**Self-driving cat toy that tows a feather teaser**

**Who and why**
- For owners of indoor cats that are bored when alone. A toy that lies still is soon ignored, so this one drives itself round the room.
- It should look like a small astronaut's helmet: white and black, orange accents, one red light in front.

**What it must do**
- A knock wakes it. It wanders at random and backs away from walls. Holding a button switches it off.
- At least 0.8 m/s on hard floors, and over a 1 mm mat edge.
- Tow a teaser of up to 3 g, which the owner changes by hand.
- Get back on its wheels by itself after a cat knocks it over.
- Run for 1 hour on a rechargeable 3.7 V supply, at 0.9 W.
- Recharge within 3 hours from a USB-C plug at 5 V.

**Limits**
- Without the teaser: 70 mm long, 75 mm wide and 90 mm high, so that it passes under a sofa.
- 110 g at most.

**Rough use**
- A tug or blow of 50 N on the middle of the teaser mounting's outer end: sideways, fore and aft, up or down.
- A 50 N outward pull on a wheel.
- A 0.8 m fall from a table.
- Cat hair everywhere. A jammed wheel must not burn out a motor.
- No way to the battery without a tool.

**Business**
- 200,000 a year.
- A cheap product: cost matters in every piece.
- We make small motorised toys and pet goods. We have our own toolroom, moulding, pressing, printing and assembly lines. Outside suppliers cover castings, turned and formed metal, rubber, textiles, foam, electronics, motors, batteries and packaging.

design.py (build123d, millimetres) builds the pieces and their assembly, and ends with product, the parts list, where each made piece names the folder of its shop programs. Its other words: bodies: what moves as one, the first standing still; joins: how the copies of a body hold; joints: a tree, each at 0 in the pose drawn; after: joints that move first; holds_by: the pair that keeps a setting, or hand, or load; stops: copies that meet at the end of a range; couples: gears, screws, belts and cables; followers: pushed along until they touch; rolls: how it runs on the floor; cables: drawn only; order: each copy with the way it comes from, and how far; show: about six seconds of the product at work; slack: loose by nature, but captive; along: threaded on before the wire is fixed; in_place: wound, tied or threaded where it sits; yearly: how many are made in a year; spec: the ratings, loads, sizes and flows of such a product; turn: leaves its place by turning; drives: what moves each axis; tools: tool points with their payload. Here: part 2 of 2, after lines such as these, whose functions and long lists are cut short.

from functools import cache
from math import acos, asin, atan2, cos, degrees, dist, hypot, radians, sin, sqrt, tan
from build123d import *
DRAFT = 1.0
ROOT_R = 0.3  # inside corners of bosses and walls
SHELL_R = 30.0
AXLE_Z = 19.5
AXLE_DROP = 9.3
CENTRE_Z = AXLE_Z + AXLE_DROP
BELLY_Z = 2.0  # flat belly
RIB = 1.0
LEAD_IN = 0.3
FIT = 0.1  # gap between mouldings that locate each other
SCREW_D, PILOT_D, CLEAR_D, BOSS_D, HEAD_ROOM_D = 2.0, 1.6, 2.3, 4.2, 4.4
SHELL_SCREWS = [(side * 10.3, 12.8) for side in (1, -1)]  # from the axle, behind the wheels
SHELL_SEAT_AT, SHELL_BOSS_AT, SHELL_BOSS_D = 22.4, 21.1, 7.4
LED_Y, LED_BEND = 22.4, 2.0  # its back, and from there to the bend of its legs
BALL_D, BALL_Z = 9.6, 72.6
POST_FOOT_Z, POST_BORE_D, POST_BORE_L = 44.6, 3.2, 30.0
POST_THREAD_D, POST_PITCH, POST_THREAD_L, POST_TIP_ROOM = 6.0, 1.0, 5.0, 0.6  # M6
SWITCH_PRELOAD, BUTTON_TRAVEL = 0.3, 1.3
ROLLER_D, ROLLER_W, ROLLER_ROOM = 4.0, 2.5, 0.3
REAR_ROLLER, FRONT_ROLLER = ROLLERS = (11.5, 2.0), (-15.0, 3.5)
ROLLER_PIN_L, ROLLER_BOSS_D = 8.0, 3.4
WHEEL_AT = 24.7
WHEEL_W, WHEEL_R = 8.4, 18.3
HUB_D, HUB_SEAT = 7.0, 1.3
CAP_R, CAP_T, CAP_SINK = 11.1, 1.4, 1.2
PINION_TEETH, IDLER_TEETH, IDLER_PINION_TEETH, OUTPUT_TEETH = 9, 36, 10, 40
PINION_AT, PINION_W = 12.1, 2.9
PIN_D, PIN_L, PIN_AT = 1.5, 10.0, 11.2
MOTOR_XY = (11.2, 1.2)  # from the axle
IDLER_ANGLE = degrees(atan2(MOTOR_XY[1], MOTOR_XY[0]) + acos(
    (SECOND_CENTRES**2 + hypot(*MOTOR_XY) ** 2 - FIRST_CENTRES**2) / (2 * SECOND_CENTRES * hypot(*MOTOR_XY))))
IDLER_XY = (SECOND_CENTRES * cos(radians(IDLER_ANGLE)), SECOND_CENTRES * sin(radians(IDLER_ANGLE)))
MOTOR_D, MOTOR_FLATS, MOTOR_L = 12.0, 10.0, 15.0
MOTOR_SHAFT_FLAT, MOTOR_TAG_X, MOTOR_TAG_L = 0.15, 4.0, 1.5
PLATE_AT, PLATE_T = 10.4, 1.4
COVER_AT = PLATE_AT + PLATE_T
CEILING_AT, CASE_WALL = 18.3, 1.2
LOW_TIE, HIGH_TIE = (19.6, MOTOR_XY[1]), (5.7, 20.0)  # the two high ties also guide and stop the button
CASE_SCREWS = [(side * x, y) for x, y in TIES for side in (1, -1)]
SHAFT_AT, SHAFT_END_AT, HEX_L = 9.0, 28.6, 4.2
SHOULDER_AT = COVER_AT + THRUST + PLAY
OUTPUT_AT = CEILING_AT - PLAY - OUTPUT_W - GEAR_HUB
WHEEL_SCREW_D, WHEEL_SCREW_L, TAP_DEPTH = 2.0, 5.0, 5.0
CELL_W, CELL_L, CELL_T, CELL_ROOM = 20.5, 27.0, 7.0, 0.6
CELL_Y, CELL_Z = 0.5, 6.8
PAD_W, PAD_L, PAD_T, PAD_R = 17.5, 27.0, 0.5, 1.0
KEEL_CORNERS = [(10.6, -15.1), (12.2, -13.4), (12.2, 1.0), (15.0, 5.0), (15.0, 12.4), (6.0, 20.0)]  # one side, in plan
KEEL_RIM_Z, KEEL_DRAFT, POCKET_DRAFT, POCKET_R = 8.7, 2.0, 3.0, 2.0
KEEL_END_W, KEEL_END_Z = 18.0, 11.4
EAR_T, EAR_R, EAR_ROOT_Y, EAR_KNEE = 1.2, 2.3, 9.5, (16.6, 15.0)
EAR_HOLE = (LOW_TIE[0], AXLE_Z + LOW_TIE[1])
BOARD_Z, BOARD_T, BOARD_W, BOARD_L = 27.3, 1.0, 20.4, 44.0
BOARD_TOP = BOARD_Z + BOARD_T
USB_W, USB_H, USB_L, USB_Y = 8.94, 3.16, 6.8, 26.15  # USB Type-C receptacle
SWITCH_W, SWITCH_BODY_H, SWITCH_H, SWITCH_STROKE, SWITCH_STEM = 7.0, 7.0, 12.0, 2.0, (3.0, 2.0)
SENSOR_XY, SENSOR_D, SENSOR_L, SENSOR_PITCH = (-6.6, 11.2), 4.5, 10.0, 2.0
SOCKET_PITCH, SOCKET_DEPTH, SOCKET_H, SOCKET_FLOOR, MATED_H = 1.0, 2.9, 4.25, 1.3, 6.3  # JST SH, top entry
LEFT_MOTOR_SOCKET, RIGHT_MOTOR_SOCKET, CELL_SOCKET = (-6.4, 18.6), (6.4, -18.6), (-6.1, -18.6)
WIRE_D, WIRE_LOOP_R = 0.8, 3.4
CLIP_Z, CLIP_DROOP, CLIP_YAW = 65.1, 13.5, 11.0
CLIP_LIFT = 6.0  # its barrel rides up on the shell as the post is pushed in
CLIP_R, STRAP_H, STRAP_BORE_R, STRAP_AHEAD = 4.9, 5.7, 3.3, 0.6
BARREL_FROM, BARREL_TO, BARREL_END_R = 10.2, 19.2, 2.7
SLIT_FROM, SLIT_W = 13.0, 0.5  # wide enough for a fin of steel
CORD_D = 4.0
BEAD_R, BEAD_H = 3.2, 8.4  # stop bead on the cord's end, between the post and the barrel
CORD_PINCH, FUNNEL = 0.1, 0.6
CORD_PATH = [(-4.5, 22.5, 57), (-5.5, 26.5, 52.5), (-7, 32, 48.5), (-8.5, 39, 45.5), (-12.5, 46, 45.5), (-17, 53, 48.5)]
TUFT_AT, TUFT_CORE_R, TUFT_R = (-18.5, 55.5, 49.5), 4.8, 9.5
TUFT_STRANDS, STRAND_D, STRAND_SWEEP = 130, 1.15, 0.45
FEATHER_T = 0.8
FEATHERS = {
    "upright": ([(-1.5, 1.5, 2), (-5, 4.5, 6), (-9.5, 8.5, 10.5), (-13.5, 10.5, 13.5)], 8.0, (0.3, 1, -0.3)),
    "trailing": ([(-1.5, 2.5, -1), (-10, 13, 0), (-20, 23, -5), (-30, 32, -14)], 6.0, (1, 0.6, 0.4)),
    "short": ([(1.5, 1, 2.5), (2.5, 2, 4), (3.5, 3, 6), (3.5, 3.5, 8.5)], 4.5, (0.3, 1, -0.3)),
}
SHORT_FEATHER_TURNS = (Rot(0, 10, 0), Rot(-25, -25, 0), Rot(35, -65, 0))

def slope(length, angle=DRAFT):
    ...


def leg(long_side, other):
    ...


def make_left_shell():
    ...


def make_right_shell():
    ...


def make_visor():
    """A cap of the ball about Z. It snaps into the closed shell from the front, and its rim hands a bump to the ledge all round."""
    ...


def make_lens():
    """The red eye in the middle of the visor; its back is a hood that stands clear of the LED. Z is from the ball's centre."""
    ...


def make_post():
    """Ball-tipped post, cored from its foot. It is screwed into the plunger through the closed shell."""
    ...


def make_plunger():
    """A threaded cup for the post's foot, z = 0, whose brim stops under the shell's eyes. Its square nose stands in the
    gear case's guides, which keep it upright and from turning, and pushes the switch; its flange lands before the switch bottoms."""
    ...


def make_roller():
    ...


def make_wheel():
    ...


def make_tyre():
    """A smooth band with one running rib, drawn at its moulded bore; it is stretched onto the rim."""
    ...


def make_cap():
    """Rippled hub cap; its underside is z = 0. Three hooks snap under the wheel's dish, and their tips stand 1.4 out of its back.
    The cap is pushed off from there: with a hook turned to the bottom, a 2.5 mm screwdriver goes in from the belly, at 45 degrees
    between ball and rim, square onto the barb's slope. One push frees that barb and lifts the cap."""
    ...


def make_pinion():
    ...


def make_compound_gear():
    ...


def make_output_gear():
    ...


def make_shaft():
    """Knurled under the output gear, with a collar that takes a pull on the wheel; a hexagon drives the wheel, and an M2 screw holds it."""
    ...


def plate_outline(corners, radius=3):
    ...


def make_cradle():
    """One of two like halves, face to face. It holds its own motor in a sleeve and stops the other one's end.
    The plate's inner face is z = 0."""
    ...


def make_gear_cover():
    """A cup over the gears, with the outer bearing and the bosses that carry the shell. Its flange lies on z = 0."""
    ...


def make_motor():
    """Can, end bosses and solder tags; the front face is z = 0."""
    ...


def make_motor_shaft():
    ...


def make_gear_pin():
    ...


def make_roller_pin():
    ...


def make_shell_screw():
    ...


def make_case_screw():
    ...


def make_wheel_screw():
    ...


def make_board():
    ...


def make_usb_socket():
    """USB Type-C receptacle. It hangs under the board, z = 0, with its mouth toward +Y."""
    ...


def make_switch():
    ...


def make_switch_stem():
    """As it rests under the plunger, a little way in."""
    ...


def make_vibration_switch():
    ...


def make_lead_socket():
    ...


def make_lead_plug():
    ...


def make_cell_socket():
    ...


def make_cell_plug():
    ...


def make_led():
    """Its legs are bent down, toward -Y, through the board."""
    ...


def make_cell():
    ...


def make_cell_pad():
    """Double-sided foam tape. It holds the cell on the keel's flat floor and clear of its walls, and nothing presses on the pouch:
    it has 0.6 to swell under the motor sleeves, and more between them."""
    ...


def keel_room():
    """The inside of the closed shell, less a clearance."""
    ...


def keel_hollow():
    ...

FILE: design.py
def make_keel():
    """A zinc tray in the bottom of the ball, heavier at the back. Its walls guard the cell, and two ears hang it on the
    gear case's rear screws."""
    floor, (screw_y, screw_z) = CELL_Z - PAD_T, EAR_HOLE
    ear_in, ear_top = COVER_AT + PLATE_T, screw_z + EAR_R
    with BuildPart() as ear:
        with BuildSketch(Plane.YZ):
            Polygon((EAR_ROOT_Y, floor), (screw_y + EAR_R + 2 * ROOT_R, floor), (screw_y + EAR_R, ear_top), (screw_y - EAR_R, ear_top),
                    EAR_KNEE, (EAR_ROOT_Y, KEEL_RIM_Z), align=None)
            fillet(vertices().group_by(Axis.Y)[-1], EAR_R - ROOT_R)
        extrude(amount=SHELL_R)
        with BuildPart(mode=Mode.INTERSECT):
            with BuildSketch(Plane.XZ):  # drafted, and EAR_T thick where it meets the flange under the screw
                lean = [(slope(1) * (z - screw_z + EAR_R + RIB), z) for z in (floor, ear_top)]
                Polygon(*[(ear_in + x, z) for x, z in lean[::-1]], *[(ear_in + EAR_T - x, z) for x, z in lean], align=None)
            extrude(amount=-SHELL_R)
    with BuildPart() as pocket:
        with BuildSketch(Plane.XY.offset(floor)), Locations((0, CELL_Y)):
            Rectangle(CELL_W + 2 * CELL_ROOM, CELL_L + 2 * CELL_ROOM)
        extrude(amount=CELL_T, taper=-POCKET_DRAFT)
        fillet(pocket.edges().filter_by(Axis.Y).group_by(Axis.Z)[0], POCKET_R)
        fillet([edge for edge in pocket.edges() if abs(edge.center().Y - CELL_Y) > CELL_L / 2 and edge.center().Z < CELL_Z + CELL_T - RIB], 0.4)
    with BuildPart() as keel:
        plan = Pos(Z=BELLY_Z) * plate_outline(KEEL_CORNERS, 1.5)
        extrude(plan, amount=KEEL_END_Z - BELLY_Z, taper=KEEL_DRAFT)
        for side in (1, -1):  # the flanks pass under the gear case; the two ends rise between its plates
            with BuildSketch(Plane.XZ):
                Polygon((side * (KEEL_END_W / 2 + LEAD_IN), KEEL_RIM_Z), (side * SHELL_R, KEEL_RIM_Z), (side * SHELL_R, KEEL_END_Z),
                        (side * KEEL_END_W / 2, KEEL_END_Z), align=None)
            extrude(amount=SHELL_R, both=True, mode=Mode.SUBTRACT)
        add([ear.part, ear.part.mirror(Plane.YZ)])
        add(keel_room(), mode=Mode.INTERSECT)
        add([pocket.part, keel_hollow()], mode=Mode.SUBTRACT)
        with BuildSketch(Plane.YZ):
            with Locations(ROLLERS):  # ways for the rollers, which come in sideways with the shell
                Circle(ROLLER_D / 2 + ROLLER_ROOM)
            with Locations(EAR_HOLE):
                Circle(CLEAR_D / 2)
        extrude(amount=SHELL_R, both=True, mode=Mode.SUBTRACT)
    return keel.part


# Teaser

CLIP_PLACE = Pos(0, 0, CLIP_Z) * Rot(0, 0, 90 + CLIP_YAW) * Rot(0, CLIP_DROOP, 0)


@cache
def clip_jaws(reach):
    """The cord's bore with its funnel, and the slit between the jaws, back to x = reach."""
    bore = CORD_D / 2 - CORD_PINCH
    with BuildPart() as gap:
        with BuildSketch():
            Polygon((BARREL_FROM - 0.5, 0), (reach, 0), (reach, bore + FUNNEL), (BARREL_TO, bore + FUNNEL), (BARREL_TO - 3 * FUNNEL, bore),
                    (BARREL_FROM - 0.5, bore), align=None)
        revolve(axis=Axis.X)
        half = SLIT_W / 2 + slope(reach - SLIT_FROM, 2 * DRAFT)
        with BuildSketch(Plane.XZ):
            Polygon((SLIT_FROM, -SLIT_W / 2), (reach, -half), (reach, half), (SLIT_FROM, SLIT_W / 2), align=None)
        extrude(amount=CLIP_R + 1, both=True)
    return gap.part


def make_clip():
    """Cord-end clip of TPE, Shore A 80, along X: a strap round the post at x = 0, and a slit barrel with a funnel for the cord's
    tipped end. A worn teaser is changed whole, by hand: the strap stretches over the ball, or slips off the unscrewed post."""
    shoulder = BARREL_TO - leg(CLIP_R, BARREL_END_R)
    jaws = clip_jaws(BARREL_TO + 1)
    with BuildPart() as clip:
        with BuildSketch():
            with BuildLine():
                nose = RadiusArc((-STRAP_AHEAD - CLIP_R, 0), (-STRAP_AHEAD, CLIP_R), CLIP_R)
                side = Line(nose @ 1, (shoulder, CLIP_R))
                tail = RadiusArc(side @ 1, (BARREL_TO, BARREL_END_R), CLIP_R)
                Polyline(tail @ 1, (BARREL_TO, 0), nose @ 0)
            make_face()
        revolve(axis=Axis.X)
        for way in (1, -1):
            with BuildSketch(Plane.XZ):
                Polygon((-2 * CLIP_R, way * STRAP_H / 2), (BARREL_FROM, way * STRAP_H / 2),
                        (BARREL_FROM + slope(CLIP_R, 2 * DRAFT), way * (STRAP_H / 2 + CLIP_R)),
                        (-2 * CLIP_R, way * (STRAP_H / 2 + CLIP_R)), align=None)
            extrude(amount=2 * CLIP_R, both=True, mode=Mode.SUBTRACT)
            with BuildSketch(Plane.XY.offset(way * STRAP_H / 2)):
                with Locations((-STRAP_AHEAD, 0)):
                    Circle(STRAP_BORE_R + FIT)
                    Rectangle(BARREL_FROM + STRAP_AHEAD, 2 * (STRAP_BORE_R + FIT), align=(Align.MIN, Align.CENTER))
            extrude(amount=-way * STRAP_H / 2, taper=DRAFT, mode=Mode.SUBTRACT)
        add(jaws, mode=Mode.SUBTRACT)
    return clip.part


@cache
def make_cord():
    in_clip = Pos(-Vector(TUFT_AT)) * CLIP_PLACE
    start, mouth = [(in_clip * Pos(x, 0, 0)).position for x in (BARREL_FROM - BEAD_R, BARREL_TO)]
    points = [Vector(p) - Vector(TUFT_AT) for p in CORD_PATH]
    with BuildPart() as cord:
        with BuildLine() as path:
            Line(start, mouth)
            Spline(mouth, *points, tangents=(mouth - start, points[-1] - points[-2]))
        with BuildSketch(Plane(start, z_dir=mouth - start)):
            Circle(CORD_D / 2)
        sweep(path=path.wire())
        with BuildPart(mode=Mode.PRIVATE) as bead:
            with BuildSketch(Plane.XZ):
                SlotOverall(BEAD_H, 2 * BEAD_R, rotation=90)
                split(bisect_by=Plane.YZ, keep=Keep.BOTTOM)
            revolve(axis=Axis.Z)
        add(in_clip * Pos(X=BARREL_FROM - BEAD_R) * bead.part)
    return cord.part


@cache
def feather(name):
    """A vane lofted along its quill, widest a third of the way out and drawn to a point."""
    points, width, facing = FEATHERS[name]
    with BuildLine() as quill:
        Spline(points)
    shares = (0.2, 0.45, 0.85, 1.0, 0.8, 0.5, 0.25, 0.15, 0.08)
    with BuildPart() as vane:
        for k, share in enumerate(shares):
            along = k / (len(shares) - 1)
            heading = quill.wire() % along
            with BuildSketch(Plane(quill.wire() @ along, x_dir=heading.cross(Vector(facing)), z_dir=heading)):
                Ellipse(share * width / 2, FEATHER_T * (0.25 + 0.75 * share) / 2)
        loft()
    return vane.part


def make_upright_feather():
    return feather("upright")


def make_trailing_feather():
    return feather("trailing")


def make_short_feather():
    return feather("short")


def make_tuft():
    """A ball of down, bound on the cord's end round the feathers' quills."""
    bound_in = [make_cord(), feather("upright"), feather("trailing"), *[turn * feather("short") for turn in SHORT_FEATHER_TURNS]]
    taken = [point for piece in bound_in for point in piece.tessellate(0.05)[0] if point.length < TUFT_R + 2]
    taken = {tuple(round(2 * v) / 2 for v in point) for point in taken}
    cord_way = (Vector(CORD_PATH[-2]) - Vector(TUFT_AT)).normalized()
    strands = []  # the down's strands
    for k in range(TUFT_STRANDS):
        rise, turn = asin(1 - (2 * k + 1) / TUFT_STRANDS), radians(137.5 * k)
        way = Vector(cos(rise) * cos(turn), cos(rise) * sin(turn), sin(rise))
        root, heading = way * (TUFT_CORE_R - 0.6), (way - cord_way * STRAND_SWEEP).normalized()
        length = (TUFT_R - TUFT_CORE_R) * (0.7 + 0.17 * (k % 4))
        spine = [tuple(root + heading * length * n / 6) for n in range(7)]
        if way.get_angle(cord_way) > 30 and all(dist(a, b) > 0.9 for b in taken for a in spine):
            strands.append(Solid.make_cone(STRAND_D / 2, 0.12, length, Plane(root, z_dir=heading)))
    with BuildPart() as tuft:
        Sphere(TUFT_CORE_R)
        add(bound_in, mode=Mode.SUBTRACT)
        add(strands)
    return tuft.part


# Places

LEFT = Location(Plane((0, 0, AXLE_Z), x_dir=(0, 1, 0), z_dir=(1, 0, 0)))
SIDES = (LEFT, Rot(0, 0, 180) * LEFT)
FRONT = Location(Plane((0, 0, CENTRE_Z), x_dir=(1, 0, 0), z_dir=(0, -1, 0)))
LEAD_SOCKETS = (LEFT_MOTOR_SOCKET, RIGHT_MOTOR_SOCKET)

# The gears stand tooth in gap.
IDLER_TURN = IDLER_ANGLE + 180 + 180 / IDLER_PINION_TEETH
MESH_ANGLE = degrees(atan2(MOTOR_XY[1] - IDLER_XY[1], MOTOR_XY[0] - IDLER_XY[0]))
PINION_TURN = MESH_ANGLE + 180 + 180 / PINION_TEETH - (IDLER_TURN - MESH_ANGLE) * IDLER_TEETH / PINION_TEETH


def both(piece, at, xy=(0, 0), turn=0.0):
    """A piece of the left drive and its twin in the right one."""
    return [side * Pos(*xy, at) * Rot(0, 0, turn) * piece for side in SIDES]


def screws(piece, at, places):
    return [side * Pos(*xy, at) * piece for side in SIDES for xy in places]


def case_screws(piece):
    """The rear low screw of each side also holds an ear of the keel."""
    return [side * Pos(x, y, COVER_AT + PLATE_T + (EAR_T if way * x == LOW_TIE[0] else 0)) * piece
            for side, way in zip(SIDES, (1, -1)) for x, y in CASE_SCREWS]


def at_rollers(piece, length):
    return [LEFT * Pos(y, z - AXLE_Z, -length / 2) * piece for y, z in ROLLERS]


def on_board(piece, *places):
    return [Pos(*xy, BOARD_TOP) * piece for xy in places]


if __name__ == "__main__":
    assembly = Compound(children=[
        LEFT * Pos(0, AXLE_DROP, 0) * make_left_shell(),  # Left shell-1
        LEFT * Pos(0, AXLE_DROP, 0) * make_right_shell(),  # Right shell-1
        FRONT * make_visor(),  # Visor-1
        FRONT * make_lens(),  # Eye lens-1
        FRONT * Pos(0, 0, LED_Y) * make_led(),  # LED-1
        Pos(0, 0, POST_FOOT_Z) * make_post(),  # Post-1
        Pos(0, 0, POST_FOOT_Z) * make_plunger(),  # Plunger-1
        *at_rollers(make_roller(), ROLLER_W),  # Roller
        *at_rollers(make_roller_pin(), ROLLER_PIN_L),  # Roller pin
        *screws(make_shell_screw(), SHELL_SEAT_AT, SHELL_SCREWS),  # Shell screw
        *both(make_wheel(), WHEEL_AT),  # Wheel
        *both(make_tyre(), WHEEL_AT),  # Tyre
        *both(make_cap(), WHEEL_AT + WHEEL_W - CAP_SINK),  # Hub cap
        *both(make_wheel_screw(), SHAFT_END_AT + HUB_SEAT),  # Wheel screw
        *both(make_cradle(), PLATE_AT),  # Motor cradle
        *both(make_gear_cover(), COVER_AT),  # Gear cover
        *case_screws(make_case_screw()),  # Case screw
        *both(make_motor(), PLATE_AT, MOTOR_XY),  # Motor
        *both(make_motor_shaft(), PLATE_AT, MOTOR_XY, PINION_TURN),  # Motor rotor
        *both(make_pinion(), PINION_AT, MOTOR_XY, PINION_TURN),  # Pinion
        *both(make_gear_pin(), PIN_AT, IDLER_XY),  # Gear pin
        *both(make_compound_gear(), SHOULDER_AT, IDLER_XY, IDLER_TURN),  # Compound gear
        *both(make_output_gear(), OUTPUT_AT, turn=IDLER_ANGLE),  # Output gear
        *both(make_shaft(), SHAFT_AT),  # Wheel shaft
        Pos(0, 0, 0) * make_keel(),  # Keel-1
        Pos(0, CELL_Y, CELL_Z) * make_cell(),  # Cell-1
        Pos(0, CELL_Y, CELL_Z - PAD_T) * make_cell_pad(),  # Cell pad-1
        Pos(0, 0, BOARD_Z) * make_board(),  # Board-1
        Pos(0, USB_Y, BOARD_Z) * make_usb_socket(),  # USB socket-1
        Pos(0, 0, BOARD_TOP) * make_switch(),  # Power switch-1
        Pos(0, 0, BOARD_TOP) * make_switch_stem(),  # Power switch stem-1
        Pos(*SENSOR_XY, BOARD_TOP) * make_vibration_switch(),  # Vibration switch-1
        *on_board(make_lead_socket(), *LEAD_SOCKETS),  # Lead socket
        *on_board(make_lead_plug(), *LEAD_SOCKETS),  # Lead plug
        Pos(*CELL_SOCKET, BOARD_TOP) * make_cell_socket(),  # Cell socket-1
        Pos(*CELL_SOCKET, BOARD_TOP) * make_cell_plug(),  # Cell plug-1
        CLIP_PLACE * make_clip(),  # Teaser clip-1
        Pos(TUFT_AT) * make_cord(),  # Teaser cord-1
        Pos(TUFT_AT) * make_tuft(),  # Down tuft-1
        Pos(TUFT_AT) * make_upright_feather(),  # Upright feather-1
        Pos(TUFT_AT) * make_trailing_feather(),  # Trailing feather-1
        *[Pos(TUFT_AT) * turn * make_short_feather() for turn in SHORT_FEATHER_TURNS],  # Short feather
    ])


# Product

X, Y, Z = (1, 0, 0), (0, 1, 0), (0, 0, 1)
DRIVES = (("left", 1, 1), ("right", 2, -1))  # name, number of its copies, side in x
MOTOR = "DC motor N20 3.7 V 9200 rpm, 1.2 mN m and 0.35 A at stall"
SWITCH = "momentary push switch 7 x 7 x 12, stroke 2 mm, 4.5 N, with return spring"
TEASER = "feather teaser on a 4 mm braided cotton cord with a crimped stop bead"
TEASER_PARTS = ["Teaser cord-1", "Down tuft-1", "Upright feather-1", "Trailing feather-1", "Short feather-1", "Short feather-2", "Short feather-3"]
EAR_SCREWS = {"left": "Case screw-1", "right": "Case screw-6"}
COVER_SCREWS = {"left": [f"Case screw-{n}" for n in (2, 3, 4)], "right": [f"Case screw-{n}" for n in (5, 7, 8)]}


def made(folder, material, finish):
    return {"folder": folder, "material": material, "finish": finish}


def bought(name, material, finish, grams):
    return {"bought": name, "material": material, "finish": finish, "grams": grams}


def spot(side, at, xy=(0, 0)):
    """A point of the left (1) or right (-1) drive, in the product's frame."""
    return [side * at, side * xy[0], AXLE_Z + xy[1]]


def put(copies, way=None, travel=30):
    step = {"put": copies if isinstance(copies, list) else [copies]}
    return {**step, "from": list(way), "travel": travel} if way else step


def group(name, *steps):
    return {"group": name, "steps": list(steps)}


def lead(colour, *way):
    return {"d": WIRE_D, "finish": f"{colour} plastic", "through": [["body", list(at), list(heading)] for at, heading in way]}


def pin_top(socket, way):
    return (socket[0] + way * SOCKET_PITCH, socket[1], BOARD_TOP + MATED_H), (0, 0, -1)


def over_the_end(x, side, socket, way):
    """Up past the board's rear (1) or front (-1) end, where the way is open, and over into a plug."""
    riser, end = socket[1] + side * 2 * WIRE_LOOP_R, pin_top(socket, way)
    return (((x, riser, BOARD_TOP), Z), ((x, riser, BOARD_TOP + MATED_H), Z),
            (((x + end[0][0]) / 2, (riser + socket[1]) / 2, BOARD_TOP + MATED_H + WIRE_LOOP_R), (end[0][0] - x, socket[1] - riser, 0)), end)


def motor_lead(side, tag, colour):
    """From a solder tag along the middle of the motor's end cap, where a dab of glue keeps it off the stops, and over the low tie."""
    x, z = side * (LEFT_MOTOR_SOCKET[0] - 1.4 + tag * SOCKET_PITCH / 2), AXLE_Z + MOTOR_XY[1]
    start = (side * (PLATE_AT - MOTOR_L - MOTOR_TAG_L), side * (MOTOR_XY[0] + tag * MOTOR_TAG_X), z)
    along = [((x, side * (MOTOR_XY[0] + 2), z), (0, side, 0.1))] if tag < 0 else []
    return lead(colour, (start, (-side / 2, side / 2, tag + 1) if tag > 0 else (-side, side, 0)), *along,
                ((x, side * LOW_TIE[0], z + 3.8), (0, side, 0.2)),
                *over_the_end(x, side, LEFT_MOTOR_SOCKET if side > 0 else RIGHT_MOTOR_SOCKET, side * tag / 2))


def cell_lead(way, colour):
    """From the cell's protection board, over the keel's front wall and round the front of the cradle."""
    x, z = CELL_SOCKET[0] + way * SOCKET_PITCH, CELL_Z + CELL_T - 1.5
    return lead(colour, ((x, CELL_Y - CELL_L / 2, z), (0, -1, 0)), ((x, -BOARD_L / 2 - 1.2, AXLE_Z - 0.5), (0, -0.3, 1)),
                *over_the_end(x, -1, CELL_SOCKET, way))


product = {
    "name": "Cat toy",
    "yearly": 200000,
    "pieces": {
        "Left shell": made("left_shell", "ABS", "white plastic"),
        "Right shell": made("right_shell", "ABS", "white plastic"),
        "Visor": made("visor", "ABS", "#111214 plastic"),
        "Eye lens": made("lens", "PC", "#ff1430 plastic"),
        "Post": {**made("post", "PC", "#fb7d14 plastic"), "threads": [
            {"male": True, "d": POST_THREAD_D, "pitch": POST_PITCH, "from": [0, 0, 0], "to": [0, 0, POST_THREAD_L]}]},
        "Plunger": {**made("plunger", "ABS", "#fb7d14 plastic"), "threads": [
            {"male": False, "d": POST_THREAD_D, "pitch": POST_PITCH, "from": [0, 0, POST_THREAD_L], "to": [0, 0, -POST_TIP_ROOM]}]},
        "Roller": made("roller", "acetal (POM)", "white plastic"),
        "Keel": made("keel", "zinc", "zinc"),
        "Wheel": made("wheel", "ABS", "white plastic"),
        "Tyre": made("tyre", "TPE", "black rubber"),
        "Hub cap": made("cap", "ABS", "#fba02c plastic"),
        "Motor cradle": made("cradle", "ABS", "dark grey plastic"),
        "Gear cover": made("gear_cover", "ABS", "light grey plastic"),
        "Pinion": made("pinion", "acetal (POM)", "white plastic"),
        "Compound gear": made("compound_gear", "PA6", "#e9e2c8 plastic"),
        "Output gear": made("output_gear", "acetal (POM)", "white plastic"),
        "Wheel shaft": {**made("shaft", "cold-heading steel C10C", "nickel"), "threads": [
            {"male": False, "d": WHEEL_SCREW_D, "pitch": 0.4, "from": [0, 0, SHAFT_END_AT - SHAFT_AT], "to": [0, 0, SHAFT_END_AT - SHAFT_AT - TAP_DEPTH]}]},
        "Cell pad": made("cell_pad", "foam", "black foam"),
        "Board": made("board", "FR4", "green"),
        "Teaser clip": made("clip", "TPE", "white plastic"),
        "Shell screw": {"bought": "TAPPING 2x6"},
        "Case screw": {"bought": "TAPPING 2x10"},
        "Wheel screw": {"bought": "ISO7045 M2x5"},  # bought with a nylon locking patch on its thread
        "Gear pin": {"bought": "ISO2338 1.5x10"},
        "Roller pin": {"bought": "ISO2338 1.5x8"},
        "LED": bought("red LED, T-1 (3 mm), 2 V 20 mA, legs formed at a right angle", "epoxy", "red plastic", 0.1),
        "Motor": bought(MOTOR, "steel", "zinc steel", 5.1),
        "Motor rotor": bought(MOTOR, "steel", "steel", 0.12),
        "Cell": bought("lithium polymer cell 702025, 3.7 V 300 mAh, 7 x 20.5 x 27 with protection board and NTC thermistor",
                       "lithium polymer", "aluminium", 7.0),
        "USB socket": bought("USB Type-C receptacle, 6 pins, 5 V 3 A", "stainless steel", "stainless steel", 0.6),
        "Power switch": bought(SWITCH, "plastic", "black plastic", 0.45),
        "Power switch stem": bought(SWITCH, "plastic", "white plastic", 0.05),
        "Vibration switch": bought("vibration switch SW-18010P, spring in a tube, 12 V 20 mA", "plastic", "black plastic", 0.3),
        "Lead socket": bought("JST SH socket BM02B, 2 ways, 1 A", "PA6", "#eee6d0 plastic", 0.06),
        "Lead plug": bought("JST SH plug SHR-02V, 2 ways, 1 A", "PA6", "white plastic", 0.05),
        "Cell socket": bought("JST SH socket BM03B, 3 ways, 1 A", "PA6", "#eee6d0 plastic", 0.08),
        "Cell plug": bought("JST SH plug SHR-03V, 3 ways, 1 A", "PA6", "white plastic", 0.06),
        "Teaser cord": bought(TEASER, "cotton cord", "#cb8b6a fabric", 0.6),
        "Down tuft": bought(TEASER, "feather", "#e3c090 fabric", 0.3),
        "Upright feather": bought(TEASER, "feather", "#c27c42 fabric", 0.04),
        "Trailing feather": bought(TEASER, "feather", "#c08a58 fabric", 0.06),
        "Short feather": bought(TEASER, "feather", "#d1975a fabric", 0.01),
    },
    "bodies": {
        "body": ["Left shell-1"],
        **{f"{name} wheel": [f"{piece}-{n}" for piece in ("Wheel", "Tyre", "Hub cap", "Wheel screw", "Wheel shaft", "Output gear")] for name, n, _ in DRIVES},
        **{f"{name} compound gear": [f"Compound gear-{n}"] for name, n, _ in DRIVES},
        **{f"{name} rotor": [f"Motor rotor-{n}", f"Pinion-{n}"] for name, n, _ in DRIVES},
        "rear roller": ["Roller-1"],
        "front roller": ["Roller-2"],
        "button": ["Post-1", "Plunger-1"],
        "switch": ["Power switch stem-1"],
        "teaser": ["Teaser clip-1", *TEASER_PARTS],
    },
    "joins": [
        # Each press fit has a second hold: the pinion a flat and the cover's peg, each pin two blind seats,
        # the output gear a knurl and a collar.
        *[[f"{a}-{n}", f"{b}-{n}", how] for _, n, _ in DRIVES for a, b, how in (
            ("Pinion", "Motor rotor", "press"), ("Gear pin", "Gear cover", "press"), ("Output gear", "Wheel shaft", "press"),
            ("Hub cap", "Wheel", "snap"))],
        *[[f"Roller pin-{n}", "Right shell-1", "press"] for n in (1, 2)],
        *[["Visor-1", half, "snap"] for half in ("Left shell-1", "Right shell-1")],
        ["Eye lens-1", "Visor-1", "glue"],
        ["Cell pad-1", "Cell-1", "glue"],
        ["Cell pad-1", "Keel-1", "glue"],
        # the vibration switch also stands in a bead of glue
        *[[part, "Board-1", "solder"] for part in (
            "USB socket-1", "Power switch-1", "Vibration switch-1", "Lead socket-1", "Lead socket-2", "Cell socket-1", "LED-1")],
        # the plugs hold by their friction locks and come out by hand
        *[[f"Lead plug-{n}", f"Lead socket-{n}", "press"] for n in (1, 2)],
        ["Cell plug-1", "Cell socket-1", "press"],
        # the soft jaws grip the cord, and its bead takes the pull
        ["Teaser clip-1", "Teaser cord-1", "clamp"],
    ],
    "joints": [
        *[{"name": f"{name} {part}", "type": "hinge", "on": "body", "moves": f"{name} {part}", "at": spot(side, at, xy), "axis": X}
          for name, _, side in DRIVES
          for part, at, xy in (("wheel", CEILING_AT, (0, 0)), ("compound gear", OUTPUT_AT, IDLER_XY), ("rotor", PLATE_AT, MOTOR_XY))],
        *[{"name": name, "type": "hinge", "on": "body", "moves": name, "at": [0, *at], "axis": X}
          for name, at in (("rear roller", REAR_ROLLER), ("front roller", FRONT_ROLLER))],
        # the switch's own spring holds the post up; the clip leans by itself as the post goes in
        {"name": "button", "type": "slide", "on": "body", "moves": "button", "at": [0, 0, POST_FOOT_Z], "axis": (0, 0, -1),
         "range": [0, BUTTON_TRAVEL], "after": {"teaser.lean": -CLIP_LIFT}, "holds_by": ["Plunger-1", "Power switch stem-1"]},
        {"name": "switch", "type": "slide", "on": "body", "moves": "switch", "at": [0, 0, BOARD_TOP + SWITCH_BODY_H], "axis": (0, 0, -1),
         "range": [0, SWITCH_STROKE - SWITCH_PRELOAD]},
        {"name": "teaser", "type": "ball", "on": "button", "moves": "teaser", "at": [0, 0, CLIP_Z], "axis": Z, "slack": True,
         "range": {"tilt": [-2, 3], "lean": [-20, 1], "turn": [-180, 180]}},
    ],
    "stops": [
        {"joint": "button", "at": 0, "between": ["Plunger-1", "Right shell-1"]},
        {"joint": "button", "at": BUTTON_TRAVEL, "between": ["Plunger-1", "Motor cradle-1"]},
    ],
    "followers": [{"joint": "switch", "between": ["Power switch stem-1", "Plunger-1"], "toward": -1}],
    "couples": [
        *[{"follows": f"{name} compound gear", "drive": f"{name} wheel", "ratio": -OUTPUT_TEETH / IDLER_PINION_TEETH,
           "between": [f"Compound gear-{n}", f"Output gear-{n}"]} for name, n, _ in DRIVES],
        *[{"follows": f"{name} rotor", "drive": f"{name} compound gear", "ratio": -IDLER_TEETH / PINION_TEETH,
           "between": [f"Pinion-{n}", f"Compound gear-{n}"]} for name, n, _ in DRIVES],
    ],
    # 0.29 mN m at 7200 rpm and 1.2 mN m at stall, through 16 : 1 at 80 %: 450 rpm, 0.92 m/s
    "drives": [{"joint": f"{name} wheel", "by": [f"Motor-{n}", f"Motor rotor-{n}"], "rated": 0.0037, "peak": 0.015, "speed": 2700, "brake": False}
               for name, n, _ in DRIVES],
    "tools": [{"on": "Post-1", "at": [0, 0, CLIP_Z], "payload_kg": 0.003}],
    # it also steers by the difference of its wheels, and nods from the rear roller onto the front one
    "rolls": {"along": [0, -1, 0], "wheels": [*[[f"{name} wheel", f"Tyre-{n}"] for name, n, _ in DRIVES], ["rear roller", "Roller-1"]]},
    # Rails
    #   VBUS  5 V 0.15 A from the USB-C socket J1, to the charger U3 only
    #   VBAT  3.7 V 0.7 A with both motors stalled, from the protected cell, by three leads (plus, minus, thermistor)
    #         to BT1 (1 A) and through the resettable fuse F1 (0.75 A)
    # Loads and inputs
    #   left motor, 0.35 A at stall    H-bridge U2 (DRV8837, 1.8 A), two leads to J3 (1 A)
    #   right motor, 0.35 A at stall   H-bridge U4, two leads to J4
    #   stall sense                    both bridges return through the shunt R6 (0.22 ohm), which U1 reads through R7 and C11:
    #                                  44 mV running, 77 mV or more with a wheel jammed. After 0.5 s of that U1 cuts the bridges and
    #                                  backs off; after three such tries it sleeps until the button is pressed.
    #                                  U1 ramps each start, stop and reversal over 0.3 s
    #   eye LED D1, 5 mA               on the board, from controller U1 through R5
    #   vibration switch SW2           on the board, wakes U1
    #   power button SW1               on the board under the post; held for 2 s, it has U1 cut both bridges by their sleep pins
    "cables": [
        *[motor_lead(side, tag, colour) for _, _, side in DRIVES for tag, colour in ((1, "red"), (-1, "black"))],
        *[cell_lead(way, colour) for way, colour in ((-1, "red"), (0, "black"), (1, "white"))],
    ],

    "order": [
        *[group(f"{name} cradle", put(f"Motor cradle-{n}"), put([f"Motor-{n}", f"Motor rotor-{n}"], (-side, 0, 0), 40),
                put(f"Pinion-{n}", (side, 0, 0), 12)) for name, n, side in DRIVES],
        *[group(f"{name} shaft", put(f"Wheel shaft-{n}"), put(f"Output gear-{n}", (side, 0, 0), 15)) for name, n, side in DRIVES],
        *[group(f"{name} gears", put(f"Gear cover-{n}"), put(f"Gear pin-{n}", (-side, 0, 0), 15), put(f"@{name} shaft", (-side, 0, 0), 25),
                put(f"Compound gear-{n}", (-side, 0, 0), 15)) for name, n, side in DRIVES],
        group("board", put("Board-1"), put("USB socket-1", (0, 0, -1), 6), put(["Power switch-1", "Power switch stem-1"], Z, 6),
              put(["Vibration switch-1", "Lead socket-1", "Lead socket-2", "Cell socket-1", "LED-1"], Z, 6)),
        group("keel", put("Keel-1"), put("Cell pad-1", Z, 20), put("Cell-1", Z, 20)),
        group("visor", put("Visor-1"), put("Eye lens-1", Y, 20)),
        group("teaser", put("Teaser clip-1"), {**put(TEASER_PARTS), "in_place": "threaded"}),
        group("post", put("Post-1"), put("@teaser", (0, 0, -1), 30)),
        group("right shell", put("Right shell-1"), put(["Roller pin-1", "Roller pin-2"], X, 12), put(["Roller-1", "Roller-2"], X, 12)),
        *[group(f"{name} wheel", put(f"Wheel-{n}"), put(f"Tyre-{n}", (-side, 0, 0), 12)) for name, n, side in DRIVES],
        put("@right cradle"),
        put("@board", X, 30),
        put("@left cradle", X, 30),
        *[step for name, n, side in DRIVES for step in (
            put(f"@{name} gears", (side, 0, 0), 15),
            put(COVER_SCREWS[name], (side, 0, 0), 20))],
        put("@keel", (0, 0, -1), 20),
        *[put(EAR_SCREWS[name], (side, 0, 0), 20) for name, _, side in DRIVES],
        put(["Lead plug-1", "Lead plug-2", "Cell plug-1"], Z, 12),
        put("Plunger-1", Z, 12),
        put("@right shell", (-1, 0, 0), 40),
        put(["Shell screw-3", "Shell screw-4"], (-1, 0, 0), 12),
        put("Left shell-1", X, 40),
        put(["Shell screw-1", "Shell screw-2"], X, 12),
        put("@visor", (0, -1, 0), 20),
        put("@post", Z, 20),
        *[step for name, n, side in DRIVES for step in (
            put(f"@{name} wheel", (side, 0, 0), 12), put(f"Wheel screw-{n}", (side, 0, 0), 12), put(f"Hub cap-{n}", (side, 0, 0), 12))],
    ],
    "show": [
        {"move": {"button": BUTTON_TRAVEL, "teaser.lean": -CLIP_LIFT}, "seconds": 0.3},
        {"move": {"button": 0, "teaser.lean": 0}, "light": True, "seconds": 0.3},
        {"move": {"roll": 150, "teaser.turn": 20}, "seconds": 1.3},
        {"move": {"roll": 50, "teaser.turn": -45}, "seconds": 1.1},
        {"move": {"roll": 200, "teaser.turn": 25}, "seconds": 1.3},
        {"move": {"roll": 0, "teaser.turn": 0}, "seconds": 1.7},
    ],
    "spec": {"grams": 80, "volts": 3.7, "watts": 0.9, "run_hours": 1,
             "loads": [*[{"on": "Post-1", "newtons": 50, "way": way, "at": [0, 0, BALL_Z]} for way in (X, Y, Z, (0, 0, -1))],
                       {"on": "Wheel-1", "newtons": 50, "way": X}]},
}
